**Background**

An operator of brake-disc machining lines still empties its casting bins by hand. It needs a floor-standing six-axis robot arm, complete with pedestal and gripper, that picks iron discs out of deep bins under a camera's guidance and sets them down on pallets around it. The operator runs the robots itself and pays for their repairs. It will take 400 a year for its own plants and its partners'.

**Goals**

- Payload 165 kg, gripper included, with its centre up to 250 mm beyond the tool flange.
- Reach 2.8 m, from the vertical turning axis to the wrist centre.
- Work all the way round. A half turn with full load at full reach may take 3 s.
- Pick from bins 800 mm deep. The last metre of the arm above the tool flange must turn within a circle of 450 mm.
- Return to a taught point within 0.5 mm.
- Any motor can be changed on site in two hours, and the wrist in one shift.
- Price to the operator at most 70,000 dollars, without the control cabinet.

**Constraints**

- Existing foundations: sixteen M20 anchors on a 1,090 mm circle. Footprint at most 1,350 mm across.
- Mass at most 1,750 kg with pedestal and gripper, for the plants' lift trucks.
- Tool interface ISO 9409-1-125-6-M10, so that other grippers fit.
- Supply 400 V three-phase, through a separate cabinet that also controls the axes.
- Indoor foundry hall with iron dust and oil mist; protection IP65.
- A gripped disc must not fall when the power fails, and the arm must hold its position.

**Design reasoning**

**What the load asks of the shoulder**

The payload weighs 165 × 9.81 = 1,620 N. I give the upper arm and the forearm 1,300 mm each, put the shoulder 200 mm ahead of the vertical axis, and keep 230 mm from wrist centre to tool flange. With the forearm level, the load then hangs 1,300 + 230 + 250 = 1,780 mm beyond the elbow and puts 2.9 kN m on it. With wrist and forearm I estimate 4.05 kN m.

In a plain serial arm the shoulder would carry that moment too. Instead, the elbow motor and its reducer sit in a carrier that a passive tie rod keeps level, as one side of a parallelogram. The rod takes the elbow's moment straight to a lug on the turret, and the shoulder only lifts weight. That still asks about 7.8 kN m at 75° forward. A nitrogen balancer pulls with 24 kN at a lever of 186 mm, so it takes 4.46 kN m and leaves about 3.35 for a drive rated at 4.0. Without the rod, the payload alone would add 2.9 to that, and I would need a larger reducer and motor. The price aim speaks for a cast rod instead.

The parallelogram has a cost. Its short side reaches 395 mm back and rises 52, so at 75° forward and at 60° back the rod keeps a lever of only 152.5 mm. It carries 4.05 / 0.1525 = 26.6 kN there, and 61 kN at the elbow's peak of 9.25 kN m. A range of 170° would bring the rod within 5° of its dead centres, so I settle for 135°.

Rod and balancer both pull to one side of the shoulder reducer and tilt it, by my estimate, with 14 kN m against the 11 it may take. A spherical roller bearing of 75 × 130 × 38, in a stand on the turret, carries the arm's far side. A closed box cast under the turret's deck ties the rod's lug to the ring of reducer 1.

**Getting down into the bin**

A wrist motor behind the axis 5 reducer would be simple. But that reducer ends 148 mm from the forearm's axis and the motor is 233 long, so the wrist would sweep over 760 mm. I put all three wrist motors behind the elbow, where they also weigh little on axis 3. Three concentric shafts, ground to 34, 25 and 15 mm, run down a cast tube. The outer one turns the wrist through a hollow reducer. The middle one tilts it through a bevel pair. The inner one reaches the flange through two bevel pairs and three spur gears. The wrist turns within about 370 mm.

The spur gears are case hardened or hardened and left as hobbed, because grinding them would cost money the price doesn't hold. Their backlash comes before the reducers, which divide it by 35.6 or more.

**Torque, axis by axis**

Main motors give 24 N m rated, the elbow's 28.6 and the wrist's 11.

- Axis 1: 35.6 × 114/24 = 169:1, 3,200 N m rated and 8,500 peak. I put the inertia at full reach at 3,300 kg m², of which the payload is 165 × 3.24² = 1,730. That gives about 150°/s², and a half turn at 110°/s takes 180/110 + 110/150 = 2.4 s.
- Axis 2: 210:1, 4,000 N m for 3,350.
- Axis 3: 210:1, 4,800 N m for 4,050.
- Axes 4 and 5: 980 N m each. The payload asks 1,620 × 0.48 = 780, which leaves 200 for the fork's own weight.
- Axis 6: 590 N m, for 405 with the load 250 mm off its axis.

**The elbow joint**

The forearm hangs beside the upper arm, so it can swing past it. A pair of thin tapered roller bearings, 177.8 × 215.9 × 50, carries the carrier in the arm's head. At the peak a row sees about 185 kN of its 250. A steel trunnion of 150 mm passes through them and joins reducer to forearm with twelve M16 screws. Shims ground to the measured stack set a nip of 0.05 mm.

**Iron, plate and bar**

At 400 a year a sand-casting pattern pays for itself, while welded links would need many fitted pieces and long seams. Turret, arms, carrier, rod and wrist are ductile iron, mostly with 1.5° of draft, 4 mm of stock on the machined faces and holes to clamp them by. Gear case, gear cover and junction box are cast aluminium. The pedestal is cut plate, with a sixteen-sided wall bent in four quarters. A 37 mm seat disc is welded into its top and milled afterwards, so welding can't distort the seat. Most round pieces are turned from bar or tube. Motors, reducers, bearings and balancer are bought, so the operator can replace each one singly.

**Cables that have to turn**

Power and signal cables rise through a steel tube of 108 mm bore in axis 1, with a 1.1 m loop in the base for the twist. The wrist motors' trunk, 18 mm thick, runs inside the upper arm. Left free at the elbow it could swing into the forearm, so it rolls between two acetal guides about axis 3, at radii of 300 and 121.5 mm. What winds onto one leaves the other, and no slack arises. No motor cable crosses the wrist. Only the gripper's 7 mm lead does, with two loose turns round each of axes 4 and 6. The gripper is an electro-permanent magnet, which needs power only to switch and so keeps its pull through a power cut. Every motor has a spring-applied brake.

**Assembly and repair**

The base is screwed to the pedestal from below, before that is anchored. Then come reducer 1, turret, shoulder drive, upper arm, elbow drive as one unit, rod, balancer and forearm. The wrist is built on a bench and slides in until its splines engage. It comes off again by twelve M8 collar screws, once the gripper's lead is freed. Each motor is held by four screws. Before one of them comes off, its link must be propped, because its brake leaves with it. Under the upper arm a prop alone isn't enough, as the charged balancer can also swing the empty arm up: at 30° forward it pulls with 4.1 kN m against about 3.0 of weight. So the arm is leaned forward and propped under the elbow, where the prop must bear 4.6 kN, and the balancer is vented through its charging valve until the gauge reads nothing. Only then does motor 2 come off; the weight alone is left, and keeps the arm on the prop. If motor 2 is dead and can't lean the arm, its brake stays on and the arm is propped where it stands, on the side to which it leans, or on both if it is near plumb; then the balancer is vented in the same way. The balancer is charged again once the new motor is in. A charging set with a gauge, for a nitrogen bottle, comes with the robot.

**Check against the brief**

- Payload: met on rated torque at 75° forward, by calculation, with 3,350 N m of 4,000 on axis 2. At 60° back it isn't shown. The load asks 7.0 kN m there, and the balancer pulls the other way, with 4.1 kN m if it still has its 24 kN; it needs at least (7.0 − 4.0) / 0.173 = 17.3 kN. But its gas room as drawn is 183 mm long there and only 38 at 75° forward, so the force would fall far below that. It must get a gas reservoir, which isn't in the model yet and has to be sized. The balancer's force and the 980 N m of the compact wrist reducers are to be confirmed by the suppliers.
- Reach: missed by 44 mm. The straight arm measures 2,800, but at 75° forward the wrist centre stands at 200 + 1,256 + 1,300 = 2,756 mm. The forearm must grow by 45 mm to 1,345, which asks about 120 N m more of axis 3, and that has 750 in hand. But the hanging wrist then reaches 45 mm lower, and its fork runs into the turret's deck with the upper arm still 13° forward. Whether the deck must give way there, or axes 2 and 3 be limited more tightly as a pair, has to be worked out.
- All round: met, ±180°.
- Half turn: 2.4 s by calculation; to be tested.
- Bin: met by wrist and forearm, about 370 mm of 450 over the last metre, and the forearm is slim for longer than the bin is deep. How far the gripper's loose lead stands out when axis 4 or 6 unwinds it is to be tested.
- Repeatability: to be tested. The splines have 0.12 mm of play.
- Motor and wrist changes: to be tested. Motor 2's two hours include venting and charging the balancer.
- Price: not costed. Cast links, the passive rod and unground gears serve it.
- Anchors and footprint: met, sixteen 25 mm holes on a 1,090 mm circle, and 1,224 mm across corners of 1,350.
- Mass: met by estimate, 1,530 kg of 1,750; to be weighed.
- Tool interface and supply: met, with six M10 holes on a 125 mm circle, an 80 mm recess and 400 V three-phase motors.
- IP65: to be tested.
- Power failure: not shown for the disc. The magnet keeps its pull, but the nominal 2.5 kN is less on rough cast iron and much less against sliding. Its hold on the heaviest disc while the arm brakes has to be worked out, and the magnet enlarged if that falls short. For the arm, the brakes' holding torque is to be confirmed; the elbow's needs 4,050 / 210 = 19 N m, and 4,170 / 210 = 20 with the longer forearm.

Some weak spots stay open. The rod's short lever makes the arm sag by more than 10 mm under full load at 75° forward, by estimate; the controller must correct for it, and how closely it has to for the camera's picks is to be worked out. The trunk bends to three diameters at the very end of the elbow's travel, so its flex life needs the supplier's word. The two polyurethane stops catch an arm let down with its brake off, not one at full speed, and axes 1 and 3 have no hard stop. The cabinet must therefore guard axes 1 to 3 with safety-rated limits of position and speed: ±180° and 110°/s for axis 1, 60° back to 75° forward and 100°/s for axis 2, and for axis 3 110°/s and 30° back to 220° forward, counted from the hanging forearm. Whether the cabinet can do this must still be asked of the operator. At full reach axis 1 needs 110² / (2 × 150) = 40° to stop, so toward each end of travel the allowed speed must fall. By how much follows from the stopping distances under full load, which are to be tested. With the forearm hanging, the wrist can meet the shoulder, so the controller must limit axes 2 and 3 as a pair.

The model below still has the 1,300 mm forearm and lacks the balancer's gas reservoir. The magnet's hold on a disc isn't shown, whether the cabinet can guard the axes isn't known, and how the allowed speed falls toward the ends of travel isn't set yet. All of these hold up the robot's release.

design.py (build123d, millimetres) builds the pieces and their assembly, and ends with product, the parts list, where each made piece names the folder of its shop programs. Its other words: bodies: what moves as one, the first standing still; joins: how the copies of a body hold; joints: a tree, each at 0 in the pose drawn; flexible: thin and springy; loops: pins that close a linkage; couples: gears, screws, belts and cables; cables: drawn only; order: each copy with the way it comes from, and how far; show: about six seconds of the product at work; stands: false if it is held, hung or bolted down; mounted: what a wall, door or bench holds; yearly: how many are made in a year; spec: the ratings, loads, sizes and flows of such a product; drives: what moves each axis; tools: tool points with their payload; unit: two parts of one bought reducer or screw. Part 1 of 5:

FILE: design.py
"""The elbow has its own motor, and a passive tie rod from a fixed lug keeps that motor's carrier level. Arms of this kind have."""

import functools
import math
from bisect import bisect
from itertools import accumulate
from typing import NamedTuple

from build123d import *


UP, DOWN, FAR, NEAR, REAR, FRONT = (Vector(v) for v in ((0, 0, 1), (0, 0, -1), (0, 1, 0), (0, -1, 0), (1, 0, 0), (-1, 0, 0)))
PITCH = {3: 0.5, 4: 0.7, 5: 0.8, 6: 1, 8: 1.25, 10: 1.5, 12: 1.75, 16: 2, 20: 2.5, 24: 3, 32: 1.5}  # M32 is a gland thread
CLEAR = {3: 3.4, 4: 4.5, 5: 5.5, 6: 6.6, 8: 9, 10: 11, 12: 13.5, 16: 17.5, 20: 22}
HEAD = {3: 5.5, 4: 7, 5: 8.5, 6: 10, 8: 13, 10: 16, 12: 18, 16: 24, 20: 30}  # ISO 4762
SINK = {5: 10, 6: 11, 8: 14, 10: 18, 12: 20, 16: 26, 20: 33}
HEX_KEY = {3: 2.5, 4: 3, 5: 4, 6: 5, 8: 6, 10: 8, 12: 10, 16: 14, 20: 17}
KEY = {15: (5, 2.3), 22: (6, 2.8), 35: (10, 3.3)}  # DIN 6885: width, and depth in the hub, by shaft
PRESS, K5, PLAY, BACKLASH = 0.02, 0.01, 0.2, 0.06  # interference; that of a small bearing's seat; play of a large pilot; backlash on each wheel, in modules
NIP, PLUG, DOWEL = 0.05, (10, 1, 8), (12, 40)  # by which a ring bears on its race before it seats; thread, pitch and length of a DIN 906 plug; the large dowels
STOCK, DRAFT, LEAD_IN, EDGE, TOOLING = 4, 1.5, 1, 0.5, 8.5  # machining stock, draft, chamfers; the castings have holes to clamp them by


class Holes(NamedTuple):
    """Holes that open toward `out`. kind: "plain", "tap" or "ream"; sink: diameter and depth of a counterbore; fine: a fine pitch; reach: how far it is drilled on."""
    spots: list
    out: Vector
    d: float
    depth: float
    kind: str = "plain"
    sink: tuple = (0, 0)
    fine: float = 0
    reach: float = 0

    @property
    def pitch(self):
        return self.fine or PITCH.get(self.d, 0)

    @property
    def core(self):
        return round(self.d - self.pitch + 0.001, 1) if self.kind == "tap" else self.d

    @property
    def drilled(self):
        return self.reach or self.depth + (3 * self.pitch if self.kind == "tap" else 1)

    def seats(self, lift=0):
        """Where a screw's head bears."""
        return [square_to(p + self.out * (lift - self.sink[1]), self.out).location for p in self.spots]


class Seat(NamedTuple):
    """A machined round face that looks toward `out`, clear for `high` above it. wall: "bore" or "spigot" if that diameter fits."""
    at: tuple
    out: Vector
    outer: float
    inner: float = 0
    high: float = 2 * STOCK
    wall: str = ""


class Flat(NamedTuple):
    """A machined flat face, length by width about `at`."""
    at: tuple
    out: Vector
    length: float
    width: float


class Turned(NamedTuple):
    """A stepped round piece along z from `start`: (diameter, z where it ends) outside and inside, and a circlip groove (d, z, width)."""
    start: float
    outside: list
    inside: list = []
    groove: tuple = ()

    @property
    def end(self):
        return self.outside[-1][1]


def square_to(at, out, x=None):
    return Plane(origin=at, x_dir=x or (FAR if abs(Vector(out).X) > 0.9 else REAR - Vector(out) * Vector(out).X), z_dir=out)


def polar(r, angle):
    return r * math.cos(math.radians(angle)), r * math.sin(math.radians(angle))


def ring(at, out, r, count, start=0):
    return [square_to(at, out).from_local_coords((*polar(r, start + 360 * k / count), 0)) for k in range(count)]


def level(points, z):
    return [Vector(x, y, z) for x, y in points]


def corners(x, y, about=(0, 0)):
    return [(about[0] + i * x, about[1] + k * y) for i, k in ((1, 1), (-1, 1), (-1, -1), (1, -1))]


def clearance(spots, out, size, depth, sink=0):
    return Holes(spots, out, CLEAR[size], depth, sink=(SINK[size], sink) if sink else (0, 0))


def tapped(spots, out, size, depth, sink=(0, 0)):
    return Holes(spots, out, size, depth, "tap", sink)


def dowelled(spots, out, depth=DOWEL[1] / 2):
    return Holes(spots, out, DOWEL[0], depth, "ream")


def on_rim(r, angle, z, plane=Plane.XY):
    """A place on a round piece, and the way out from it."""
    return plane.from_local_coords((*polar(r, angle), z)), plane.from_local_coords((*polar(1, angle), 0)) - plane.origin


def port(at, out, reach):
    """A way for grease, tapped for a flush plug. Most rooms have two: one is filled while the other stands open."""
    return Holes([Vector(at)], out, PLUG[0], PLUG[2] + 3, "tap", fine=PLUG[1], reach=reach)


def mark(at, out):
    """A witness mark. Each axis has two that meet at its zero; they give the motor's turn, and its encoder gives the rest."""
    return Holes([Vector(at)], out, 3, 2)


# ---- Axes, and the pose
SHOULDER_X, SHOULDER_Z, UPPER_ARM, FOREARM, HAND = -200, 825, 1300, 1300, 230
LEVER_X, LEVER_Z = 395, 52  # the short sides of the parallelogram; at both ends of the range the rod keeps an arm of 152, and pulls with 26.6 kN, or 60.7 at axis 3's peak
LEAN, HANG, ROLL, TILT, TWIST = 29.5, 2, 8, -17, 0  # upper arm and forearm from plumb; axes 4, 5, 6
ZERO_1, ZERO_2, ZERO_4, ZERO_6 = 210, -18, 90, 90  # bearings of the witness marks

# ---- Pedestal
PLATE, PEDESTAL, WALL_T, WALL_APOTHEM, SIDES = 25.4, 200, 12.7, 368, 16
FLOOR_R, FLOOR_OPENING, TOP_X, TOP_Y, TOP_CORNER = 612, 560, 820, 780, 130
WALL_HIGH, TAB_W, TAB_H, WALL_BEND, SEAM = PEDESTAL - 2 * PLATE, 60, 20, 25.4, 1
SLOT_W, TAB_SLOTS = 15.875, [Rot(0, 0, 720 * k / SIDES) * Pos(WALL_APOTHEM - WALL_T / 2, 0) for k in range(SIDES // 2)]
SEAT_D, SEAT_STOCK, SEAT_T = 546, 38.1, 37  # a thick disc is welded into the top plate from both sides, and milled flush
SEAT_LANDS = (3, 8, 6)  # count, and the angles that a land and its ramps span; they are dressed to fit and centre the disc, and the upper weld fills the root gap between them
FOOT_D, FOOT_BORE, FOOT_T, FOOT_BOLTS = 352, 232, 26, (140, 12, 15)  # the base has its flange inside
ANCHORS = Holes(ring((0, 0, PLATE), UP, 545, SIDES), UP, 25, PLATE)
TOP_HOLES = [Holes(level(corners(355, 240) + corners(255, 335), PLATE), UP, 22, PLATE), Holes(level([(-300, -290), (300, 290)], PLATE), UP, 20, PLATE)]
SEAT_CLAMPS = Holes(ring((0, 0, SEAT_STOCK), UP, 90, 6), UP, TOOLING, SEAT_STOCK)
SEAT_FACE = Seat((0, 0, SEAT_T), UP, SEAT_D + 10, FOOT_BORE - 8)  # milled, drilled and reamed after welding
SEAT_DOWELS = dowelled(ring(SEAT_FACE.at, UP, FOOT_BOLTS[0], 2), UP)
FOOT_SCREWS = clearance(ring((0, 0, 0), DOWN, *FOOT_BOLTS), DOWN, 20, SEAT_T)  # driven through the floor plate's opening


class Socket(NamedTuple):
    """A MIL-C-5015 wall socket with a potted cable clamp: where it sits, flange, hole pitch, thread, rear shell, cable."""
    y: float
    flange: float
    holes: float
    thread: float
    rear: float
    cable: float


# ---- Base and axis 1
WAIST_D, BASE_TOP, BASE_PILOT, TUBE_D, TUBE_SHOULDER, TUBE_END = 340, 415, 200, 120, 410, 621
SOCKET_PAD, SOCKET_Z, SOCKET_LONG = 190, 320, 45
POWER, SIGNAL = Socket(-36, 57, 44.5, 50, 45, 20), Socket(36, 51, 39.7, 44.5, 40, 14)  # shells 32 and 28: neither plug fits the other's socket
R1_BOLTS, R1_HIGH, R1_CASE, R1_FLANGE, R1_RING = (130, 12, 15), 125, 380, (440, 60, 90), (205, 16, 5.25)
GEAR_BOLTS, CENTRE_Z, CENTRE_T, CENTRE_BORE = (75, 6, 0), 548, 31.75, 136
MAIN_MODULE, PINION_1, CENTRE_TEETH = 3, 24, 114
MOTOR_1 = (*polar(MAIN_MODULE * (PINION_1 + CENTRE_TEETH) / 2, -51), 629)
MOTOR_1_TURN = 18
BASE_SEATS = [Seat((0, 0, PEDESTAL), DOWN, FOOT_D + 10, FOOT_BORE - 10),
              Seat((0, 0, BASE_TOP + 5), UP, 212, 176), Seat((0, 0, BASE_TOP), UP, WAIST_D + 10, BASE_PILOT - PLAY, 5, "spigot"),
              Seat((0, 0, TUBE_SHOULDER), UP, 140), Seat((0, 0, 384), UP, TUBE_D, 0, TUBE_SHOULDER - 384, "bore")]
BASE_CLAMPS = Holes(ring((0, 0, 408), UP, 79, 4, 45), UP, TOOLING, 30)
SOCKET_AT = {socket: Vector(SOCKET_PAD, socket.y, SOCKET_Z) for socket in (POWER, SIGNAL)}
SOCKET_SCREWS = tapped([p for socket, at in SOCKET_AT.items() for p in ring(at, REAR, socket.holes / math.sqrt(2), 4, 45)], REAR, 4, 10)
BASE_PLUGS = tapped(BASE_CLAMPS.spots, UP, 10, 12)  # these holes lead out of the grease room, and are plugged
BASE_EARTH = tapped([Vector(SOCKET_PAD, 0, SOCKET_Z)], REAR, 6, 12)  # for the cabinet's earth lead
FOOT_TAPS = tapped(ring((0, 0, PEDESTAL), DOWN, *FOOT_BOLTS), DOWN, 20, FOOT_T)
BASE_DRAIN = [port((-WAIST_D / 2 - 0.6, 0, 396), FRONT, 94), Holes([Vector(-79, 0, 408)], UP, 9, 11)]
BASE_HOLES = [dowelled(ring((0, 0, PEDESTAL), DOWN, FOOT_BOLTS[0], 2), DOWN, FOOT_T), tapped(ring((0, 0, BASE_TOP), UP, *R1_BOLTS), UP, 16, 27), dowelled([Vector(R1_BOLTS[0], 0, BASE_TOP)], UP),
              SOCKET_SCREWS, BASE_PLUGS, BASE_EARTH, *BASE_DRAIN, mark(*on_rim(WAIST_D / 2 + 0.3, ZERO_1, BASE_TOP - 5))]
CABLE_TUBE = Turned(385, [(TUBE_D - PLAY, TUBE_SHOULDER), (126, TUBE_SHOULDER + 6), (TUBE_D, TUBE_END)], [(107.95, TUBE_END)])
TUBE_CAP, TRUNK_AT = (132, 12), {POWER: (20, -16), SIGNAL: (20, 16)}  # a foam disc keeps dust out of the tube
R1_HOLES = clearance(ring((0, 0, R1_HIGH), UP, *R1_BOLTS), UP, 16, R1_HIGH, 18)
R1_CASE_HOLES = clearance(ring((0, 0, R1_FLANGE[1]), DOWN, R1_RING[0], R1_RING[1], -R1_RING[2]), DOWN, 12, R1_FLANGE[2] - R1_FLANGE[1])
R1_GEAR_TAPS = tapped(ring((0, 0, CENTRE_Z - BASE_TOP), UP, *GEAR_BOLTS), UP, 8, 16)
CENTRE_HOLES = clearance(ring((0, 0, CENTRE_T), UP, *GEAR_BOLTS), UP, 8, CENTRE_T)
CENTRE_CLAMPS = Holes(ring((0, 0, CENTRE_T), UP, 125, 6, 30), UP, TOOLING, CENTRE_T)


class Motor(NamedTuple):
    """AC servo with brake and encoder; its flange lies on z = 0 and its shaft points down."""
    side: float
    flange: float
    stator: float
    brake: float
    plinth: tuple
    cap: tuple
    pilot: tuple
    shaft: tuple
    bolts: float
    screw: int
    box: tuple  # terminal box: width, y from and to, z from and to


MAIN = Motor(176, 18, 135, 175, (120, 190), (100, 245), (114.3, 4), (35, 79), 100, 12, (135, 88, 116, 60, 235))
LONG = MAIN._replace(stator=155, brake=195, plinth=(120, 210), cap=(100, 265))  # the next length of the same frame, for axis 3
SMALL = Motor(130, 14, 135, 172, (96, 180), (94, 233), (110, 6), (22, 55), 72.5, 8, (88, 65, 74, 122, 172))
MAIN_SOCKET = square_to((-MAIN.box[0] / 2, 102, 205), FRONT).location
SMALL_SOCKET = Pos(0, -61, SMALL.brake)
PINION_ONE = Turned(-83, [(MAIN_MODULE * (PINION_1 + 2), -47), (58, -MAIN.pilot[1] - 2)], [(MAIN.shaft[0], -MAIN.pilot[1] - 2)])

# ---- Turret
DECK_R, DECK_TOP, DECK_UNDER, SKIRT, NOTCHES, NOTCH_FOOT = 420, 625, 603, 575, 36, 548
RIB_T, RIB_FOOT, RIBS = 22, 512, {15: 410, 35: 410, 105: 426, 135: 410, 155: 410, 175: 410, 195: 410, 225: 410, 265: 410, 335: 410}  # reach by bearing: under fork, stand, buffers and guard
DECK_COLLAR = 635
DECK_RIDGES = [(-186, -238, 392, 12, 12, 0), (224, -272, 36, 8, 10, 60), (260, -295, 30, 8, 10, 60), (91, -319, 42, 8, 6, -14),
               (240, 113, 100, 12, 22, 0), (128, 68, 100, 46, 18, 20), (180, 90, 24, 58, 26, 20)]  # x, y, length, width, height, bearing
GUARD_R, GUARD_WALL, R2_Y, MOTOR_2_Y, GUARD_MOUTH, GUARD_FOOT = 182, 14, -70, -114, -188, -352
R2_D, R2_PILOT, R2_LONG, R2_RING, R2_BOLTS, HUB_Y = 344, 260, 120, (154, 16, 11.25), (95, 16, 11.25), 55
LUG_X, LUG_Z, LUG_Y, LUG_T, LUG_R = SHOULDER_X + LEVER_X, SHOULDER_Z + LEVER_Z, 414, 76, 56
LUG_ROWS = [(597, 14, 216, 384, 489, 26), (660, 34, 218, 403, 489, 26), (730, 64, 223, 411, 489, 26), (800, 102, 232, 415, 488, 24), (877, 144, 247, 417, 487, 20)]  # z, x from and to, y from and to, corner
LUG_POCKET = {LUG_Y - 26: [(70, 644, 14), (196, 644, 14), (200, 734, 90), (222, 806, 10), (142, 834, 16)], LUG_Y + 32: [(120, 676, 8), (172, 676, 8), (176, 738, 90), (190, 790, 6), (160, 800, 8)]}  # mouth and floor
FINGER, FINGER_T = [(-120, 597), (40, 597), (40, 690), (-86, 862, 7), (-120, 841, 7), (-44, 716, 40), (-56, 656, 24), (-120, 634, 7)], 34
HUMP = [(232, 34, 128, 1), (320, 22, 134, 28), (420, 14, 138, 46)]  # y, x from and to, height
SIDE_BOSS, SIDE_BOSS_HIGH, CHEEK_BOSS = Vector(-404, -170, 732), 58, Vector(28, LUG_Y + LUG_T / 2, 746)
LUG_BOX, LUG_BOX_WALL, LUG_BOX_WINDOWS = (-24, LUG_X + 11), 16, [(90, 300), (90, 410)]  # a closed box under the deck ties the lug to the reducer's ring
LUG_BOX_FOOT, LUG_BOX_WINDOW = 472, 50
FORK_X, FORK_Z, FORK_R, BALANCER_Y, FORK_GAP, FORK_WIDE, FORK_PIN = 398, 800, 44, 196, 76, 128, 25
EAR_PAD, EAR_PROUD = 42, 2  # both of the balancer's forks have milled pads on each side of each ear
EAR_FACES = [(BALANCER_Y - FORK_WIDE / 2, BALANCER_Y - FORK_GAP / 2), (BALANCER_Y + FORK_GAP / 2, BALANCER_Y + FORK_WIDE / 2)]


def ear_seats(pin, out):
    return [Seat(Vector(pin) + out * y, out * side, EAR_PAD + 2, 0, STOCK + 1) for faces in EAR_FACES for y, side in zip(faces, (-1, 1))]


FORK_PADS = ear_seats((FORK_X, 0, FORK_Z), FAR)
BOX_X, BOX_Y, BOX_W, BOX_L, BOX_H, BOX_WALL, BOX_SPLIT = 375, -68, 162, 304, 166, 7, 50
BOX_FEET = corners(44, 108)
GUARD_PAD = (SHOULDER_X, -118, SHOULDER_Z + GUARD_R + 4)
R1_SEAT, LINK_PIN_D, LINK_GRIP = BASE_TOP + R1_FLANGE[2], 45, 72
SHOULDER, SEAL_Z = Vector(SHOULDER_X, 0, SHOULDER_Z), 616
CHEEK_POCKET = [(6, 616), (92, 616), (92, 704), (6, 704)]  # cored from the far side
LUG_FACE = Holes([Vector(LUG_X, LUG_Y, LUG_Z)], NEAR, 57, 1, "face", (57, 2))
# Rod and balancer tilt the shoulder with 14 kN m, and its reducer may take 11: a bearing on the arm's far side shares it
OUTBOARD, OUTBOARD_Y, STAND_T, STAND_Z, STAND_FEET = (75, 130, 38), 293, 38.1, 629, (-215, -78)
STAND_PADS = [Flat((x, OUTBOARD_Y, STAND_Z), UP, 100, 44) for x in STAND_FEET]
STAND_SCREWS = clearance([Vector(x + k * 30, OUTBOARD_Y, DECK_UNDER) for x in STAND_FEET for k in (-1, 1)], DOWN, 16, STAND_Z - DECK_UNDER)
# The controller's safe limits end the working range. A degree beyond them, two pads under the hub catch an arm that is let down with its brake off; it rests on them with 24 kN
BUFFER, BUFFER_LEANS, BUFFER_SEAT, BUFFER_Y = (50, 20, 10, 14), (76, -61), 54, 239  # diameter, height, stud and its length; the arm's lean when it meets each
CRANK_R, CRANK_BEARING, CRANK_EAR, CRANK_FLANK = 195, 78, 28, 20  # the balancer's pin on the upper arm, and the ears that hold it
CRANK_APEX, HEEL_BEARING, STRIKE_AT = CRANK_R + CRANK_EAR / math.sin(math.radians(CRANK_FLANK)), sum(BUFFER_LEANS) - CRANK_BEARING, 116  # the flanks of a heel and of the far ear meet the pads


def arm_at(lean):
    return square_to(SHOULDER, FAR, UP.rotate(Axis.Y, -lean)).location


STRIKERS = [Plane(arm_at(lean) * Rot(0, 0, bearing) * Pos(CRANK_APEX, 0) * Rot(0, 0, -side * CRANK_FLANK) * square_to((-STRIKE_AT, 0, BUFFER_Y), FAR * side).location)
            for lean, bearing, side in zip(BUFFER_LEANS, (HEEL_BEARING, CRANK_BEARING), (-1, 1))]
STOPS = [tapped([face.origin + face.z_dir * BUFFER[1]], -face.z_dir, BUFFER[2], BUFFER[3] + 3) for face in STRIKERS]
MOTOR_2_MOUTH = Seat(SHOULDER + FAR * (MOTOR_2_Y + 8), NEAR, MAIN.pilot[0], 0, 8, "bore")
REDUCER_2_SEATS = [Seat(SHOULDER + FAR * R2_Y, FAR, R2_D + 8), Seat(SHOULDER + FAR * (R2_Y - 6), FAR, R2_PILOT, 0, 6)]
TURRET_SEATS = [Seat((0, 0, R1_SEAT), DOWN, 460, 340), Seat((0, 0, R1_SEAT + 33), DOWN, R1_CASE + PLAY, 340, 33, "bore"),
                Seat((0, 0, SEAL_Z), DOWN, 150, 0, SEAL_Z - DECK_UNDER, "bore"),
                Seat(MOTOR_1, UP, 244), Seat((*MOTOR_1[:2], MOTOR_1[2] - 8), UP, MAIN.pilot[0] + PLAY / 2, 0, 8, "bore"),
                Seat(GUARD_PAD, UP, 170),
                Seat(SHOULDER + FAR * (MOTOR_2_Y - 1), FAR, MAIN.pilot[0], 0, R2_Y - 7 - MOTOR_2_Y, "bore"),  # the pilots of reducer and motor are H7, and cut in line
                Seat((LUG_X, LUG_Y + 2 + LINK_GRIP, LUG_Z), FAR, 76), Seat((LUG_X, LUG_Y - 1, LUG_Z), FAR, LINK_PIN_D, 0, LINK_GRIP + 3, "bore"),
                Seat(SHOULDER + FAR * MOTOR_2_Y, NEAR, 258)]
TURRET_CLAMPS = Holes(level([(175, -320), (440, -204), (444, 68), (-50, 350), (-290, -25), (-130, -212)], DECK_TOP), UP, TOOLING, 30)
R2_CASE_TAPS = tapped(ring(SHOULDER + FAR * R2_Y, FAR, *R2_RING), FAR, 12, 40)
MOTOR_1_TAPS = tapped(ring(MOTOR_1, UP, MAIN.bolts, 4, 45 + MOTOR_1_TURN), UP, 12, 20)
MOTOR_2_TAPS = tapped(ring(SHOULDER + FAR * MOTOR_2_Y, NEAR, MAIN.bolts, 4, 45), NEAR, 12, 20)
GREASE_PLUGS = tapped(level([(160, 167), (60, 223)], DECK_TOP + 6), UP, 20, 16, (30, 1))._replace(reach=35)
GREASE_MOUTHS = [Vector(p.X, p.Y).normalized() * 182 + UP * 591 for p in GREASE_PLUGS.spots]  # in the gear room; from there a way is drilled to each plug
GREASE_WAYS = [Holes([mouth], -way.normalized(), 8, round(way.length - 2)) for mouth, plug in zip(GREASE_MOUTHS, GREASE_PLUGS.spots) for way in [plug + DOWN * 29 - mouth]]
TURRET_PORT = port(SHOULDER + (-96, MOTOR_2_Y, 0), NEAR, 40)
TURRET_EARTH = tapped([Vector(156, 345, DECK_TOP)], UP, 5, 11)
TURRET_HOLES = [tapped(ring((0, 0, R1_SEAT), DOWN, R1_RING[0], R1_RING[1], -R1_RING[2]), DOWN, 12, 24), MOTOR_1_TAPS, MOTOR_2_TAPS, GREASE_PLUGS,
                tapped(level(corners(46, 26, GUARD_PAD), GUARD_PAD[2]), UP, 8, 10),
                tapped(level([(BOX_X + x, BOX_Y + y) for x, y in BOX_FEET], DECK_TOP), UP, 8, 14),
                *STOPS, *GREASE_WAYS, TURRET_PORT, TURRET_EARTH, STAND_SCREWS, dowelled([Vector(STAND_FEET[1], OUTBOARD_Y, STAND_Z)], UP),
                Holes([FORK_PADS[-1].at], FAR, FORK_PIN, FORK_WIDE, "ream")]

# ---- Stand of the outboard bearing, about the shoulder's axis, y up
STAND_FOOT = STAND_Z - SHOULDER_Z
STAND_SEAT = Seat((0, 0, -0.5), UP, OUTBOARD[1] - PRESS, 0, STAND_T + 0.5, "bore")
STAND_CLAMPS = Holes(level([(-40, -100), (40, -100), (120, -110), (92, -30)], STAND_T), UP, TOOLING, STAND_T)
KEEPER_WASHER, KEEPER_TAPS = (8.4, 24, 2), tapped(ring((0, 0, 0), DOWN, OUTBOARD[1] / 2 + 8, 3, -90), DOWN, 8, 16)  # three washers overlap the outer ring
STAND_HOLES = [KEEPER_TAPS, tapped([Vector(p.X - SHOULDER_X, STAND_FOOT, STAND_T / 2) for p in STAND_SCREWS.spots], NEAR, 16, 28), dowelled([Vector(STAND_FEET[1] - SHOULDER_X, STAND_FOOT, STAND_T / 2)], NEAR)]

# ---- Junction box, about the middle of its underside
LID_T, BOARD_L, BOARD_W, BOARD_T, STANDOFF = 3.04, 100, 70, 1.6, 10
GASKET_T, SPACER = 3, (5.3, 8, 2)  # the spacers let the lids squeeze the foam by a third
LID_Z, EARTH_AT = BOX_H + SPACER[2], (48, 78, 22)
LID_Y = [(-BOX_L / 2 + 4, BOX_SPLIT - 1), (BOX_SPLIT + 1, BOX_L / 2 - 4)]
LID_HOLES = [corners(48, (b - a) / 2 - 7, (0, (a + b) / 2)) for a, b in LID_Y]
GASKET_SIZE, GASKET_WEB, GASKET_WINDOWS = (BOX_W - 8, BOX_L - 8), 8, [((a + b) / 2, b - a - 29) for a, b in LID_Y]
BOARD_AT, BOARD_HOLES = (0, -20, 18), corners(BOARD_W / 2 - 5, BOARD_L / 2 - 5)
CELL_Y, HOLDER_PEG = (-10, -30), (23.2, 6, 2.6)  # the two cells, and the holes for their holders' pegs
BOX_SCREWS = clearance(level(BOX_FEET, 10), UP, 8, 10)
ENTRY_AT, ENTRY_D, ENTRY_HOLE, ENTRY_T = Vector(-76, 100, 76), 100, 76, 18  # entry and glands are split, and their holes pass the leads' plugs
ENTRY_WAYS = [ENTRY_AT + (0, y, z) for z in (18, -18) for y in (-18, 18)]
ENTRY_TAPS = tapped(ring(ENTRY_AT, FRONT, 44, 4, 45), FRONT, 5, 10)
MOTOR_GLANDS = tapped([Vector(x, -BOX_L / 2, 122) for x in (-24, 24)], NEAR, 32, 14, (42, 4))
BLOCK_AT, BLOCK_FEET = (0, 100, 10), [(-30, -22), (30, -22)]  # the harness's connector block
BOX_SEATS = [Flat((0, -26, 0), DOWN, BOX_W + 4, BOX_L + 60), Flat((0, 0, BOX_H), UP, BOX_W, BOX_L), Seat(ENTRY_AT, FRONT, ENTRY_D + 2), Seat(ENTRY_AT + REAR * 12, FRONT, ENTRY_HOLE, 0, 12)]
BOX_HOLES = [BOX_SCREWS, ENTRY_TAPS, MOTOR_GLANDS, tapped(level(LID_HOLES[0] + LID_HOLES[1], BOX_H), UP, 5, 12),
             tapped(level([(x, y + BOARD_AT[1]) for x, y in BOARD_HOLES], BOARD_AT[2]), UP, 3, 8), tapped([Vector(EARTH_AT)], UP, 5, 11), tapped([Vector(BLOCK_AT) + (x, y, 0) for x, y in BLOCK_FEET], UP, 5, 10)]

# ---- The forearm trunk, a robot cable in a polyurethane jacket, crosses the elbow as a bend that rolls between two grooves about axis 3:
# what winds onto the forearm's saddle leaves the upper arm's trough, so no slack arises
TRUNK_D, BUNDLE_D = 18, 20  # the trunk, and its three branches side by side
LOOP_OUTER, LOOP_LONG = 300, 680  # the trunk's radius in the trough, and its length from clip to splitter
GUIDE_T, GUIDE_LIP, GUIDE_DEEP, GUIDE_CORNER = 25.4, 2, 12, 5  # trough and saddle: thickness, the groove's lips and depth, corner radius
GUIDE_WASHER, GUIDE_SINK = (5.3, 10, 1), 12

# ---- Upper arm: x runs from shoulder to elbow, y to its back, z along the two axes
ARM_PARTING, ARM_WALL, HUB_R, BARREL_R, BARREL_BORE, BARREL_TOP, HUB_FLOOR, ARM_ROOM_END = 172, (14, 22), 182, 142, 124, 254, 95, 1090  # walls at front and back, and at the sides
HEAD_R, HEAD_NEAR, HEAD_SEAT, HEAD_RIM, HEAD_FAR, NECK_FAR, HEAD_BORE = 146, 134, 167.5, 179, 210, 201, 206
HEAD_SIDE, RETAINER_D, DISH_R = 170, 252, 174  # the eye thickens from its crown to its sides, as the rod's moment in it grows
HEAD_PLANE = Plane.XY.shift_origin((UPPER_ARM, 0, 0))
SHIM = 1.5  # under retainer and clamp ring; each is ground to suit the measured stack, so that the ring nips its race
PIVOT, PIVOT_Y, CUP_INSET, V_RINGS, V_RING_W = (177.8, 215.9, 50), 162, 9, (190, 260), 8  # 7 x 8.5 inch; the rod tilts the pivot with 4.8 kN m, and with 12.1 at the peak: 185 kN on a row that bears 250
RETAINER_BOLTS, COVER_BOLTS, COVER_T, COVER_PILOT = (117, 12, 0), (134, 12, 15), 10, 254
JOURNAL_Y, JOURNAL_END, JOURNAL_BORE = OUTBOARD_Y - OUTBOARD[2] / 2 - 1, OUTBOARD_Y + OUTBOARD[2] / 2 + 1, 48  # the bore passes the trunk's plug
# The rod bends the arm sideways, so its far side is as deep as the stand and the carrier's lever allow
ARM_ROWS = [(0, -134, 134, 100, 246, 4.5), (140, -148, 112, 108, 252, 5), (290, -152, 70, 113, 304, 6), (600, -140, 66, 118, 312, 6),
            (870, -124, 74, 118, 235, 8), (ARM_ROOM_END, -132, 114, 118, 233, 8), (1250, -164, 164, 122, 230, 8)]
LOWER_WINDOW, UPPER_WINDOW = (325, 6, 186, 46), (940, -22, 120, 56)  # x, y, length, width
WINDOW_RIM, GATE_PAD = 115, Vector(560, -36, 314)
ARM_BOSSES = [(596, 60, 96, 36), (490, 54, 100, 24)]  # x, y, z of the top, diameter
CRANK = polar(CRANK_R, CRANK_BEARING)
CRANK_PADS = ear_seats((*CRANK, 0), UP)
CUPS = (PIVOT_Y + CUP_INSET, PIVOT_Y + PIVOT[2] - CUP_INSET)
HEAD_STEP = PIVOT_Y + PIVOT[2] - V_RING_W
ARM_SEATS = [Seat((0, 0, HUB_Y - 5), DOWN, 176, 110), Seat((0, 0, HUB_Y), DOWN, 2 * HUB_R, 160 - PRESS, 5, "spigot"),
             Seat((UPPER_ARM, 0, HEAD_SEAT), DOWN, RETAINER_D + 8, 200), Seat((UPPER_ARM, 0, CUPS[1]), DOWN, PIVOT[1] - PRESS, 200, CUPS[1] - HEAD_SEAT, "bore"),
             Seat((0, 0, BARREL_TOP), UP, 2 * BARREL_R + 8, 230), Seat((0, 0, BARREL_TOP - 8), UP, COVER_PILOT, 230, 8, "bore"),
             Seat((UPPER_ARM, 0, HEAD_STEP), UP, 2 * HEAD_R + 8, V_RINGS[1], HEAD_FAR - HEAD_STEP, "spigot")]
HUB_HOLES = clearance(ring((0, 0, HUB_FLOOR), UP, *R2_BOLTS), UP, 16, HUB_FLOOR - HUB_Y, 2)
HUB_DOWEL = [Vector(120, 0, HUB_Y)]
ARM_CLAMPS = Holes([*ring((0, 0, HUB_FLOOR), UP, 38, 6), *ring((UPPER_ARM, 0, NECK_FAR), UP, 160, 18)[8:11]], UP, TOOLING, 84)
CLIP_T, CLIP_EYE = 1.8, {7: (14, 0, 5.8), 14: (17, 0, 9.3), TRUNK_D: (20, 0, 11.3), BUNDLE_D: (21, 0, 12.3)}  # where each size holds its cable
TRUNK_CLIP_BEARING = 177  # from the elbow's axis: on the upper window's back rim
TRUNK_CLIP_AT = HEAD_PLANE.location * Rot(0, 0, TRUNK_CLIP_BEARING) * square_to((LOOP_OUTER + CLIP_EYE[TRUNK_D][0], 0, WINDOW_RIM), DOWN, FRONT).location
TRUNK_CLIP_TAP = tapped([TRUNK_CLIP_AT.position], DOWN, 5, 8)
# The trough, about the elbow's axis: the bearings of its tip and root; its back's radius, and the bearing where that runs off into the foot; the foot's corners
TROUGH_TIP, TROUGH_ROOT, TROUGH_BACK, TROUGH_FOOT = 125, 174, (326, 140), [(-421, 6), (-336, 6)]
TROUGH_SCREWS = Holes(level([(-385, 17), (-320, 66)], 0), DOWN, CLEAR[5], GUIDE_T, sink=(GUIDE_SINK, 6.4))
TROUGH_TAPS = tapped([p + (UPPER_ARM, 0, WINDOW_RIM) for p in TROUGH_SCREWS.spots], DOWN, 5, 12)
HEAD_PORTS = [port(*on_rim(HEAD_R + 2, angle, PIVOT_Y + PIVOT[2] / 2, HEAD_PLANE), 42) for angle in (14, 46)]
ARM_HOLES = [HUB_HOLES, tapped(ring((UPPER_ARM, 0, HEAD_SEAT), DOWN, *RETAINER_BOLTS), DOWN, 8, 18), tapped(ring((0, 0, BARREL_TOP), UP, *COVER_BOLTS), UP, 6, 14),
             Holes([CRANK_PADS[-1].at], UP, FORK_PIN, FORK_WIDE, "ream"), TRUNK_CLIP_TAP, TROUGH_TAPS,
             dowelled(HUB_DOWEL, DOWN), *HEAD_PORTS, mark(*on_rim(HUB_R + 2, ZERO_2, HUB_Y + 8))]
JOURNAL_SEATS = [Seat((0, 0, BARREL_TOP - 6), DOWN, COVER_PILOT + 12, 220), Seat((0, 0, BARREL_TOP), DOWN, 2 * BARREL_R + 8, COVER_PILOT - PRESS, 6, "spigot"),
                 Seat((0, 0, JOURNAL_END), UP, OUTBOARD[0] + 14), Seat((0, 0, JOURNAL_Y), UP, 130, OUTBOARD[0] - PRESS, JOURNAL_END - JOURNAL_Y, "spigot")]  # the bearing floats on its journal
JOURNAL_CLAMPS = Holes(ring((0, 0, JOURNAL_Y - 4), UP, 90, 4), UP, TOOLING, 22)
JOURNAL_HOLES = clearance(ring((0, 0, BARREL_TOP + COVER_T), UP, *COVER_BOLTS), UP, 6, COVER_T)

# ---- Elbow, about its axis in the forearm's plane; round pieces have their z along +y
PIVOT_FLANGE_Y, R3_Y, CARRIER_Y, CARRIER_BACK, MOTOR_3_Y, CARRIER_R, CARRIER_PARTING = 216, 234, 254, 354, 382, 185, 286
R3_FLANGE, R3_BODY, R3_PILOT, R3_OUTPUT_Y, R3_RING, R3_BOLTS = 350, 284, 270, 240, (158, 16, 11.25), (58, 12, 15)
BRACKET_Y, TRUNNION_D, TRUNNION_PILOT, CLAMP_BOLTS = 140, 150, 80, (83, 24, 7.5)
# The pilots alone centre the trunnion, and friction under its twelve screws takes 12.5 kN m. The pins back it up with 11 kN m: pressed into the trunnion, they have play in its mates
TRUNNION_DOWEL, TRUNNION_DOWELS, DOWEL_PROUD = (10, 30), (66, 4), 12
EYE_R, EYE_NEAR, EYE_FAR, EYE_RING, DRUM_PADS = 58, 244, 309, (102, 234), [(-131, 66), (130, 66)]  # the raised ring: diameter and face; pads: first bearing, and span
ROD_BEARING, ROD_RING, ROD_SPACER = (LINK_PIN_D, 68, 32), 25, Turned(0, [(52, 9)], [(LINK_PIN_D + PLAY / 2, 9)])  # GE 45, and its outer ring's width
EYE_FACE = LUG_Y + 2 - ROD_BEARING[2] - 2 * ROD_SPACER.end
RETAINER = Turned(PIVOT_Y - 8, [(RETAINER_D, HEAD_SEAT - SHIM - NIP), (PIVOT[1] - PLAY, CUPS[0])], [(V_RINGS[0] + 2, PIVOT_Y - 1), (HEAD_BORE, CUPS[0])])
RETAINER_HOLES = clearance(ring((0, 0, RETAINER.start), DOWN, *RETAINER_BOLTS), DOWN, 8, 12, 8)
CLAMP_RING = Turned(PIVOT_Y - 17, [(V_RINGS[0], PIVOT_Y)], [(TRUNNION_D + 2, PIVOT_Y)])
CLAMP_HOLES = clearance(ring((0, 0, CLAMP_RING.start), DOWN, *CLAMP_BOLTS), DOWN, 6, PIVOT_Y - CLAMP_RING.start, 6.5)
TRUNNION = Turned(BRACKET_Y - 5, [(TRUNNION_PILOT - 0.03, BRACKET_Y), (TRUNNION_D, R3_OUTPUT_Y), (TRUNNION_PILOT - 0.03, R3_OUTPUT_Y + 5)])


def pin_sockets(at, out):
    return Holes(ring(at, out, *TRUNNION_DOWELS), out, TRUNNION_DOWEL[0] + PLAY, DOWEL_PROUD)


TRUNNION_HOLES = [clearance(ring((0, 0, BRACKET_Y), DOWN, *R3_BOLTS), DOWN, 16, R3_OUTPUT_Y - BRACKET_Y),
                  *(Holes(ring((0, 0, z), out, *TRUNNION_DOWELS), out, TRUNNION_DOWEL[0], TRUNNION_DOWEL[1] - DOWEL_PROUD, "ream") for z, out in ((BRACKET_Y, DOWN), (R3_OUTPUT_Y, UP)))]
JACKING_TAP = tapped([UP * TRUNNION.end], UP, 16, 24)  # one of the trunnion's own screws jacks it off the reducer
JACKING_WAY = clearance([UP * TRUNNION.start], DOWN, JACKING_TAP.d, TRUNNION.end - TRUNNION.start - JACKING_TAP.depth)
SPIGOT_END = PIVOT_Y + NIP + SHIM
FLANGE_SEATS = [Seat((0, 0, SPIGOT_END), DOWN, 200, 130), Seat((0, 0, PIVOT_Y + PIVOT[2]), DOWN, 213, PIVOT[0] + PRESS, PIVOT[2] - NIP - SHIM, "spigot"), Seat((0, 0, PIVOT_Y + PIVOT[2]), DOWN, 304, 256),
                Seat((0, 0, PIVOT_FLANGE_Y), DOWN, R3_FLANGE + 10, 286), Seat((0, 0, R3_Y + 4), UP, R3_PILOT + 16, 250),
                Seat((0, 0, R3_Y), UP, R3_FLANGE + 10, R3_PILOT - PLAY, 4, "spigot"), *(Seat(UP * 188 - out, out, TRUNNION_D + 4, 130, 48) for out in (UP, DOWN))]
FLANGE_HOLES = [clearance(ring((0, 0, PIVOT_FLANGE_Y), DOWN, *R3_RING), DOWN, 12, R3_Y - PIVOT_FLANGE_Y), tapped(ring((0, 0, SPIGOT_END), DOWN, *CLAMP_BOLTS), DOWN, 6, 16)]
FLANGE_CLAMPS = Holes(ring((0, 0, R3_Y), UP, 118, 4), UP, TOOLING, 28)
FLANGE_PLUGS = tapped(FLANGE_CLAMPS.spots, UP, 10, 12)  # these holes lead out of the bearing's grease room
MOTOR_3_TAPS = tapped(ring((0, MOTOR_3_Y, 0), FAR, MAIN.bolts, 4, 45), FAR, 12, MOTOR_3_Y - CARRIER_BACK)
MOTOR_3_MOUTH = Seat((0, MOTOR_3_Y - 8, 0), FAR, MAIN.pilot[0], 0, 8, "bore")
CARRIER_SEATS = [Seat((0, CARRIER_Y, 0), NEAR, 2 * CARRIER_R + 10, 250), Seat((0, CARRIER_Y + 22, 0), NEAR, R3_BODY, 250, 22, "bore"),
                 Seat((0, MOTOR_3_Y + 0.5, 0), NEAR, MAIN.pilot[0], 0, MOTOR_3_Y + 0.5 - CARRIER_BACK, "bore"),  # the pilots of reducer and motor are H7, and cut in line
                 Seat((LEVER_X, EYE_FACE - LINK_GRIP, LEVER_Z), NEAR, 80, 0, EYE_FACE - LINK_GRIP - EYE_RING[1] + 1),
                 Seat((0, MOTOR_3_Y, 0), FAR, 262), Seat((LEVER_X, EYE_FACE, LEVER_Z), FAR, 100), Seat((LEVER_X, EYE_FACE - LINK_GRIP - 1, LEVER_Z), FAR, LINK_PIN_D, 0, LINK_GRIP + 1, "bore")]
CARRIER_PORTS = [port((x, MOTOR_3_Y - 6, z), FAR, 25) for x, z in ((116, 60), (-58, -108), (-116, 60))]  # to fill, drain and vent it
CARRIER_TAPS = [tapped([Vector(56, 352, 187)], UP, 10, 15), tapped([Vector(118, 304, 170)], UP, 6, 10)]  # for a hoist ring and a dress pack
CARRIER_HOLES = [tapped(ring((0, CARRIER_Y, 0), NEAR, *R3_RING), NEAR, 12, 25), MOTOR_3_TAPS]
# The lever's sections: x, y from and to, z of the underside, z of the top at its near and far edge
LEVER_ROWS = [(16, 258, 374, -100, 168, 182), (126, 258, 375, -128, 142, 198), (182, 258, 368, -86, 120, 181), (284, 256, 342, -6, 64, 149), (334, 246, 325, 1, 119, 127), (400, 246, 307, -3, 107, 108)]
LEVER_POCKET, LEVER_FLOOR = [(188, -40), (268, 22), (296, 26), (296, 66), (168, 118), (160, 104), (176, 70), (190, 0)], 302
CARRIER_CLAMPS = Holes([holes.spots[0] for holes in CARRIER_PORTS], FAR, TOOLING, 26)  # the ports, before they are tapped

# ---- Tie rod and balancer
ROD_T, ROD_W, ROD_EYE_R, ROD_PANEL = 38, 58, 54, (13, 6)  # a casting, with a sunk panel on each side: its margin and depth; it buckles at over 170 kN
ROD_SET, ROD_SET_W = 60, 86  # set off and widened where it passes motor 3: there 50 MPa at full reach, 115 at the peak
ROD_CIRCLIP, ROD_GROOVE, ROD_LAND, ROD_LIP = (71, 2.5, 6.1), 2.65, 4.5, 61  # each bearing lies between a shoulder and a DIN 472 circlip
ROD_SHOULDER = ROD_T - ROD_LAND - ROD_GROOVE - ROD_RING
ROD_Y = EYE_FACE + ROD_SPACER.end + (ROD_BEARING[2] - ROD_RING) / 2 - ROD_SHOULDER
ROD_EYES = level([(0, 0), (UPPER_ARM, 0)], ROD_SHOULDER)
ROD_SEATS = [seat for at in ROD_EYES for seat in (Seat(at, UP, ROD_BEARING[1] - PRESS, 0, ROD_T - ROD_SHOULDER, "bore"), Seat((at.X, 0, -0.5), UP, ROD_LIP, 0, ROD_SHOULDER + 0.5))]
ROD_CLAMPS = Holes(level([(x, 0) for x in (60, 110, UPPER_ARM - 110, UPPER_ARM - 60)], ROD_T), UP, TOOLING, ROD_T)
ROD_CLIP_TAPS = [tapped([Vector(240, 0, 0)], DOWN, 5, 8), tapped([Vector(1020, ROD_SET, ROD_T)], UP, 5, 8)]
ROD_EARTH = tapped([Vector(110, -12, 0)], DOWN, 5, 11)
ROD_RELIEF = [(-146, -138), (-12, -122), (98, -76), (262, 48), (300, 48), (300, -200), (-146, -200)]  # where the rod passes behind the carrier as the arm leans back
PIN_NECK, PIN_COLLAR, PIN_HEAD = ROD_BEARING[2] + ROD_SPACER.end, 5.5, (75, 8)  # the head is wider than the rod's bore
LINK_PIN = Turned(-PIN_NECK - PIN_COLLAR - PIN_HEAD[1], [(PIN_HEAD[0], -PIN_NECK - PIN_COLLAR), (ROD_SPACER.outside[0][0], -PIN_NECK), (LINK_PIN_D - 0.02, LINK_GRIP - 1)])
LINK_PIN_TAP = tapped([Vector(0, 0, LINK_PIN.end)], UP, 16, 28)
PIN_CAP = Turned(0, [(63, 16)], [(CLEAR[16], 16)])
BARREL_EYE, ROD_EYE = FORK_GAP - 1, FORK_GAP - 4  # the barrel's eye places the cylinder, and the rod's floats on its pin
BALANCER_PIN = Turned(-6, [(34, 0), (FORK_PIN + 0.04, 26), (FORK_PIN - 0.03, FORK_WIDE + 5)], groove=(23.9, FORK_WIDE + 0.3, 1.3))
CYLINDER_D, CYLINDER_FROM, CYLINDER_TO, CYLINDER_FLOOR, PISTON_ROD, PISTON_BORE, PISTON_LONG, PISTON_T = 96, 56, 364, 8, 30, 60, 338, 18  # the gland is as thick as the piston
BALANCER_SPAN = (CYLINDER_FROM + CYLINDER_FLOOR + PISTON_LONG, CYLINDER_TO - 2 * PISTON_T + PISTON_LONG)

# ---- Forearm, about the elbow axis, hanging down
WRIST_MODULE, WRIST_CENTRES, CASE_DEEP, CASE_ROOF, HOUSING_FOOT = 2, 98, 90, 12, -146
WHEEL_TEETH = {4: 64, 5: 58, 6: 52}
PINION_TEETH = {axis: WRIST_CENTRES - count for axis, count in WHEEL_TEETH.items()}
WHEEL_Z = {4: (-78, -64), 5: (-52, -38), 6: (-28, -14)}
MOTOR_AT = {4: (180, 135), 5: (270, 135), 6: (0, 225)}  # bearing from the axis, and the motor's own turn
SHAFT = {4: (34.925, 3.175, 34), 5: (25.4, 3.4, 25), 6: (15.875, 0, 15)}  # stock, wall, ground size
# Slit PTFE bushes lie in ground grooves of the inner shaft and run in the middle one's drawn bore with 0.2 to 0.4 of play; the inner shaft whirls only above 9,000 rpm
STEADY, STEADY_SLIT, STEADY_Z = (15.2, 18.3, 15), 1, (-1270, -880, -470)
STEADY_GROOVES = [(z - PLAY, z + STEADY[2] + PLAY) for z in STEADY_Z]
SHAFT_Z = {4: (-FOREARM + 376, -94), 5: (-FOREARM + 23, -58), 6: (-FOREARM - 43, -70)}

SPLINE_COUNT, SPLINE_W, SPLINE_DEEP, SPLINE_PLAY = 6, 4, 1.4, 0.12  # straight-sided splines; the wheels are hardened as broached, and have this play at flanks and crests
BONDED_PLAY = 0.03  # over the crests of the lower splines, which centre them; retaining compound fills their flanks
SPLINES = {4: (24, 34), 5: (22, 34), 6: (0, 0)}  # their lengths at the lower and upper end; the upper ones slide in the wheels, so the wrist comes off by the collar's screws alone
SHAFT_GROUND = {4: (32, 38), 5: (280, 38), 6: (32, 30)}  # lengths ground at the lower and upper end
STUB_SPIGOT, STUB_SPLINE, STUB_PIN = (10, 25), 34, (4, 14)
STUB_PRESS = 0.03  # this interference alone carries axis 6's peak, and the pin backs it up
STUB = Turned(SHAFT_Z[6][1] - STUB_SPIGOT[1], [(STUB_SPIGOT[0] + STUB_PRESS, SHAFT_Z[6][1]), (SHAFT[6][2], -22)])
SHAFT_4_BEARING_Z, SEAL_4_Z = -113, -123
CASE_OUTLINE = [(14, -188), (188, -14), (188, 14), (114, 88), (-114, 88), (-188, 14), (-188, -14), (-14, -188)]
CASE_SKIRT = [(0, -180, 58), (180, 0, 58), (96, 84, 20), (-96, 84, 20), (-180, 0, 58)]
HOUSING_FRONT = [(-180, 0, 58), (-24, -156, 58), (92, -172, 10), (126, -148, 10), (160, -10, 40)]  # with the shelf for valves
CASE_BOLTS, TUBE_BOLTS = [(-76, -76), (76, -76), (-58, 62), (58, 62)], (86, 8, 22.5)
MOTOR_XY = {axis: polar(WRIST_CENTRES, at[0]) for axis, at in MOTOR_AT.items()}
WRIST_MOTOR_TAPS = tapped([p for xy in MOTOR_XY.values() for p in ring((*xy, 0), UP, SMALL.bolts, 4)], UP, 8, 18)
CASE_SCREWS = clearance(level(CASE_BOLTS, 0), UP, 10, CASE_DEEP, 12)
CASE_DOWEL = (8, 20)
CASE_DOWELS = Holes(level([(-90, 62), (90, 62)], -CASE_DEEP), UP, CASE_DOWEL[0], CASE_DOWEL[1] / 2, "ream")
CASE_SEATS = [Flat((0, -50, -CASE_DEEP), DOWN, 380, 284), Flat((0, -50, 0), UP, 380, 284), *[Seat((*xy, -8), UP, SMALL.pilot[0] + PLAY / 2, 0, 8, "bore") for xy in MOTOR_XY.values()],
              Seat((0, 0, 7.3 - CASE_ROOF), DOWN, 32, 0, 7.3, "bore"), Seat((0, 0, 8.3 - CASE_ROOF), DOWN, 26, 0, 1)]
# The block where the gripper's lead plugs in stands on a strap beside motor 6. Their x runs along the case's edge, y up, z outward
STRAP_BEARING, STRAP_SIZE, TOOL_BLOCK, TOOL_BLOCK_Y = -45, (48, 186, 4.76), (48, 56, 22), 150
STRAP_AT = Rot(0, 0, STRAP_BEARING) * square_to((145, 94, -9), REAR).location
STRAP_PAD = Flat(STRAP_AT.position, Plane(STRAP_AT).z_dir, 60, 50)
STRAP_SCREWS = clearance(level([(-13, 0), (13, 0)], STRAP_SIZE[2]), UP, 5, STRAP_SIZE[2])
STRAP_TAPS = tapped([(STRAP_AT * Pos(p.X, 0)).position for p in STRAP_SCREWS.spots], STRAP_PAD.out, 5, 10)
TOOL_BLOCK_SCREWS = clearance(level([(-16, 20), (16, -20)], TOOL_BLOCK[2]), UP, 5, TOOL_BLOCK[2], 6.5)
TOOL_BLOCK_TAPS = tapped([Vector(p.X, p.Y + TOOL_BLOCK_Y, STRAP_SIZE[2]) for p in TOOL_BLOCK_SCREWS.spots], UP, 5, STRAP_SIZE[2])
CASE_PORTS = [port(*on_rim(154.8, angle, -70), 18) for angle in (0, 180)]
TUBE_SCREWS = clearance(ring((0, 0, -CASE_DEEP), UP, *TUBE_BOLTS), UP, 12, -CASE_DEEP - HOUSING_FOOT, 13)
BRACKET_TOP, BRACKET_INNER, BRACKET_FILLET = 86, 94, (10, 208)  # the fillet at its root: radius and length
PAD_FACE, PAD_CAST = 280, BRACKET_Y + 6  # the circle that is milled over the bracket's pad, and where the pad ends as cast
# Axis 1 bends the bracket sideways: a pad thickens it into the recess of the arm's eye, and a knee ties its root to the foot. Sections as z, x from and to, y from and to, corner
BRACKET_PAD = [(-112, -58, 58, 104, PAD_CAST - 4, 8), (-CASE_DEEP - 2, -89, 89, 100, PAD_CAST, 8), (30, -85, 85, 102, PAD_CAST - 2.5, 8), (BRACKET_TOP, -52, 52, 104, PAD_CAST - 3.5, 8)]
BRACKET_KNEE = [(-140, -76, 76, 36, 110, 24), (-111, -109, 109, 20, 128, 12)]
TRUNNION_SCREWS = clearance(ring((0, BRACKET_INNER, 0), NEAR, *R3_BOLTS), NEAR, 16, BRACKET_Y - BRACKET_INNER, 14)
BRACKET_MID, BRACKET_ROWS = 111.5, [Vector(118, 17.5, -CASE_DEEP - 3), Vector(89, 15, 30), Vector(56, 13.8, BRACKET_TOP)]  # half its width, half its thickness, z
FLANK, BRACKET_TAPER = (b - a for a, b in zip(BRACKET_ROWS, BRACKET_ROWS[1:]))
FLANK_OUT = FAR.cross(FLANK).normalized()
FLANK_R, FLANK_BEARING = BRACKET_ROWS[0].dot(FLANK_OUT), FLANK_OUT.get_angle(REAR)
# The splitter stands on the bracket's rear flank, with its inlet in line with the saddle's groove
SADDLE_Y, SPLITTER_DROP, SPLITTER_INLET, SPLITTER_SCREWS = 111, 60, Vector(36, 0, 28), [(-46, 0), (46, 0)]
SPLITTER_AT = square_to(FLANK_OUT * FLANK_R + FAR * SADDLE_Y, FLANK_OUT, FLANK_OUT.cross(FAR)).location * Pos(-SPLITTER_DROP, 0)
SPLITTER_TAPS = tapped([(SPLITTER_AT * Pos(*p)).position for p in SPLITTER_SCREWS], FLANK_OUT, 5, 10)
LOOP_INNER = FLANK_R + SPLITTER_INLET.Z
# The saddle, about the elbow's axis, y up: the bearing where its arc ends, the end of the tail that keeps the trunk off the housing's corner, the gap at the bracket's flanks
SADDLE_END, SADDLE_FOOT, SADDLE_GAP = 170, -88, 3
SADDLE_SCREWS = Holes(level([(x, BRACKET_TOP + 20) for x in (-46, 46)], GUIDE_T / 2), FAR, CLEAR[5], 20, sink=(GUIDE_SINK, 15))
SADDLE_TAPS = tapped(level([(p.X, SADDLE_Y) for p in SADDLE_SCREWS.spots], BRACKET_TOP), UP, 5, 10)
INNER_FACE = square_to((0, BRACKET_MID - BRACKET_ROWS[1].Y, BRACKET_ROWS[1].Z), Vector(0, -BRACKET_TAPER.Z, -BRACKET_TAPER.Y).normalized())
BRANCH_CLIP_TAP = tapped([INNER_FACE.from_local_coords((62, 10))], INNER_FACE.z_dir, 5, 8)  # its clip keeps the trunk's three branches out of the loop's way
HOUSING_SEATS = [Seat((0, 0, HOUSING_FOOT), DOWN, 216, 110), Seat((0, 0, HOUSING_FOOT + 8), DOWN, 136, 110, 8, "bore"), Seat((0, 0, SEAL_4_Z - 0.5), DOWN, 96), Seat((0, 0, SEAL_4_Z + 8), DOWN, 72, 0, 8.5, "bore"),
                 Flat((0, -57, -CASE_DEEP), UP, 380, 268), Seat((0, 0, SHAFT_4_BEARING_Z), UP, 80, 0, -CASE_DEEP - SHAFT_4_BEARING_Z, "bore"),
                 Seat((0, BRACKET_Y, 0), FAR, PAD_FACE, 0, 10), Seat((0, BRACKET_Y - 6, 0), FAR, TRUNNION_PILOT, 0, 6, "bore")]
HOUSING_MARK = mark((-86, 132, 0), FRONT)
HOUSING_CLAMPS = Holes(level([(-114, 85), (114, 85)], -CASE_DEEP), UP, TOOLING, 26)
BRACKET_CLAMPS = Holes([Vector(x, PAD_CAST, z) for x, z in corners(76, 30)], FAR, TOOLING, PAD_CAST - BRACKET_INNER + 2)
HOUSING_HOLES = [CASE_DOWELS, TUBE_SCREWS, TRUNNION_SCREWS, tapped(level(CASE_BOLTS, -CASE_DEEP), UP, 10, 16), SADDLE_TAPS, SPLITTER_TAPS, BRANCH_CLIP_TAP,
                 tapped(level([(128, -76), (112, -140), (66, -152)], -CASE_DEEP), UP, 8, 12), pin_sockets((0, BRACKET_Y, 0), FAR), HOUSING_MARK]
RETAINER_MARK = mark((106, 0, RETAINER.start), DOWN)  # the housing's mark meets it with the upper arm plumb and the forearm level


def tip(count, module=WRIST_MODULE):
    return module * (count + 2)


def splined_bore(d):
    return d - 2 * SPLINE_DEEP + 0.9


# Each wheel's journal runs in a sealed bearing and a lip seal, in the housing or in the wheel below it
WHEEL = {4: Turned(-127, [(50 + K5, -CASE_DEEP), (58, -89), (72, WHEEL_Z[4][0]), (tip(WHEEL_TEETH[4]), WHEEL_Z[4][1])], [(36, -125), (splined_bore(SHAFT[4][2]), -88), (39, -82), (45, -74), (47 - K5, WHEEL_Z[4][1])]),
         5: Turned(-86, [(35 + K5, WHEEL_Z[4][1]), (38.5, -63), (46, WHEEL_Z[5][0]), (tip(WHEEL_TEETH[5]), WHEEL_Z[5][1])], [(27, -84), (splined_bore(SHAFT[5][2]), -53), (30, -45), (32 - K5, WHEEL_Z[5][1])]),
         6: Turned(-55, [(20 + K5, WHEEL_Z[5][1]), (23.5, -37), (30, WHEEL_Z[6][0]), (tip(WHEEL_TEETH[6]), WHEEL_Z[6][1]), (23.5, -CASE_ROOF), (20 + K5, -5)], [(16, -53), (splined_bore(SHAFT[6][2]), -5)])}
PINION = {axis: Turned(min(low - 1, -56), [(38, low - 1)] * (low > -50) + [(tip(PINION_TEETH[axis]), high + 1), (38, -SMALL.pilot[1] - 1)], [(SMALL.shaft[0], -SMALL.pilot[1] - 1)]) for axis, (low, high) in WHEEL_Z.items()}
PINION_SET_Z = {1: -26, 4: -34, 5: -22, 6: -42}

# ---- Forearm tube; its -y side carries the cable bosses
COLLAR_Z, COLLAR_R, TUBE_TOP_R, TUBE_LOW_R, TUBE_WALL, TUBE_TURN = -FOREARM + 322, 111, 78, 71, 10, -53
R4_BODY, R4_FLANGE, R4_RING, R4_BOLTS, NECK_TOP = 164, 208, (94, 12, 15), (62, 12, 15), 296
CLIP_BOSSES = [(-220, 80), (-358, 79), (-848, 75)]  # height, and distance from the axis
TUBE_LUGS = [(1, -330, 20), (-1, -380, 10), (-1, -850, 10)]  # for a dress pack: side, height, half width
TUBE_SEATS = [Seat((0, 0, HOUSING_FOOT + 6), UP, 150, 100), Seat((0, 0, HOUSING_FOOT), UP, 216, 136 - PLAY, 6, "spigot"),
              Seat((0, 0, COLLAR_Z), DOWN, 2 * COLLAR_R + 10, 130), Seat((0, 0, COLLAR_Z + 18), DOWN, R4_BODY + PLAY / 2, 130, 18, "bore")]
TUBE_CLAMPS = Holes(ring((0, 0, COLLAR_Z + 30), UP, 122, 2), UP, TOOLING, 24)
CLIP_TAPS = [tapped([Vector(x, -r, z) for x in (-22, 22)], NEAR, 5, 8) for z, r in CLIP_BOSSES]
TUBE_HOLES = [tapped(ring((0, 0, HOUSING_FOOT), UP, TUBE_BOLTS[0], TUBE_BOLTS[1], TUBE_BOLTS[2] - TUBE_TURN), UP, 12, 20)._replace(reach=24),
              tapped(ring((0, 0, COLLAR_Z), DOWN, R4_RING[0], R4_RING[1], R4_RING[2] + TUBE_TURN), DOWN, 8, 22), *CLIP_TAPS,
              *(tapped([at], out, 5, 4.5) for at, out in (on_rim(74.5, angle, -545) for angle in (248, 294))), *(tapped([at], out, 6, 10) for at, out in [on_rim(COLLAR_R, 254, COLLAR_Z + 42)])]

# ---- Wrist, about its centre: z up the forearm, y along axis 5
NECK_R, NECK_BORE, NECK_FLANGE_R, WRIST_NEAR, WRIST_FAR, WRIST_FOOT, SLEEVE_PILOT = 45, 66, 76, -46, 84, -46, 72
R5_BODY, R5_FLANGE, R5_RING, R5_BOLTS, R5_PILOT, FORK_FAR, R5_BACK = 160, 192, (88, 12, 15), (52, 12, 15), 68, WRIST_FAR + 36, WRIST_FAR + 64
R6_PILOT, R6_FLANGE, R6_RING, R6_BOLTS, FORK_FOOT, R6_OUTPUT = 110, 208, (94, 12, 15), (50, 12, 15), -168, -213
CHEEK_IN, CHEEK_OUT, CHEEK_R, LOBE_R, CROSS_DROP, IDLER_X, COVER_OUT, LOBE_OUT = -48, -64, 92, 48, 104, 30, -100, -90
SIDE_MODULE, SIDE_TEETH, IDLER_TEETH, SUPPORT = 1.5, 48, 32, (80, 100, 10)
CARTRIDGE_PILOT, CARTRIDGE_BOLTS, CAP_PILOT, CAP_BOLTS = 48, (32, 3, -90), 46, (29, 4, 45)
BIG_BEVEL, SMALL_BEVEL = (2, 30, 10, 42, 48), (2, 20, 8, 30, 34)  # module, teeth, face, hub, mounting distance
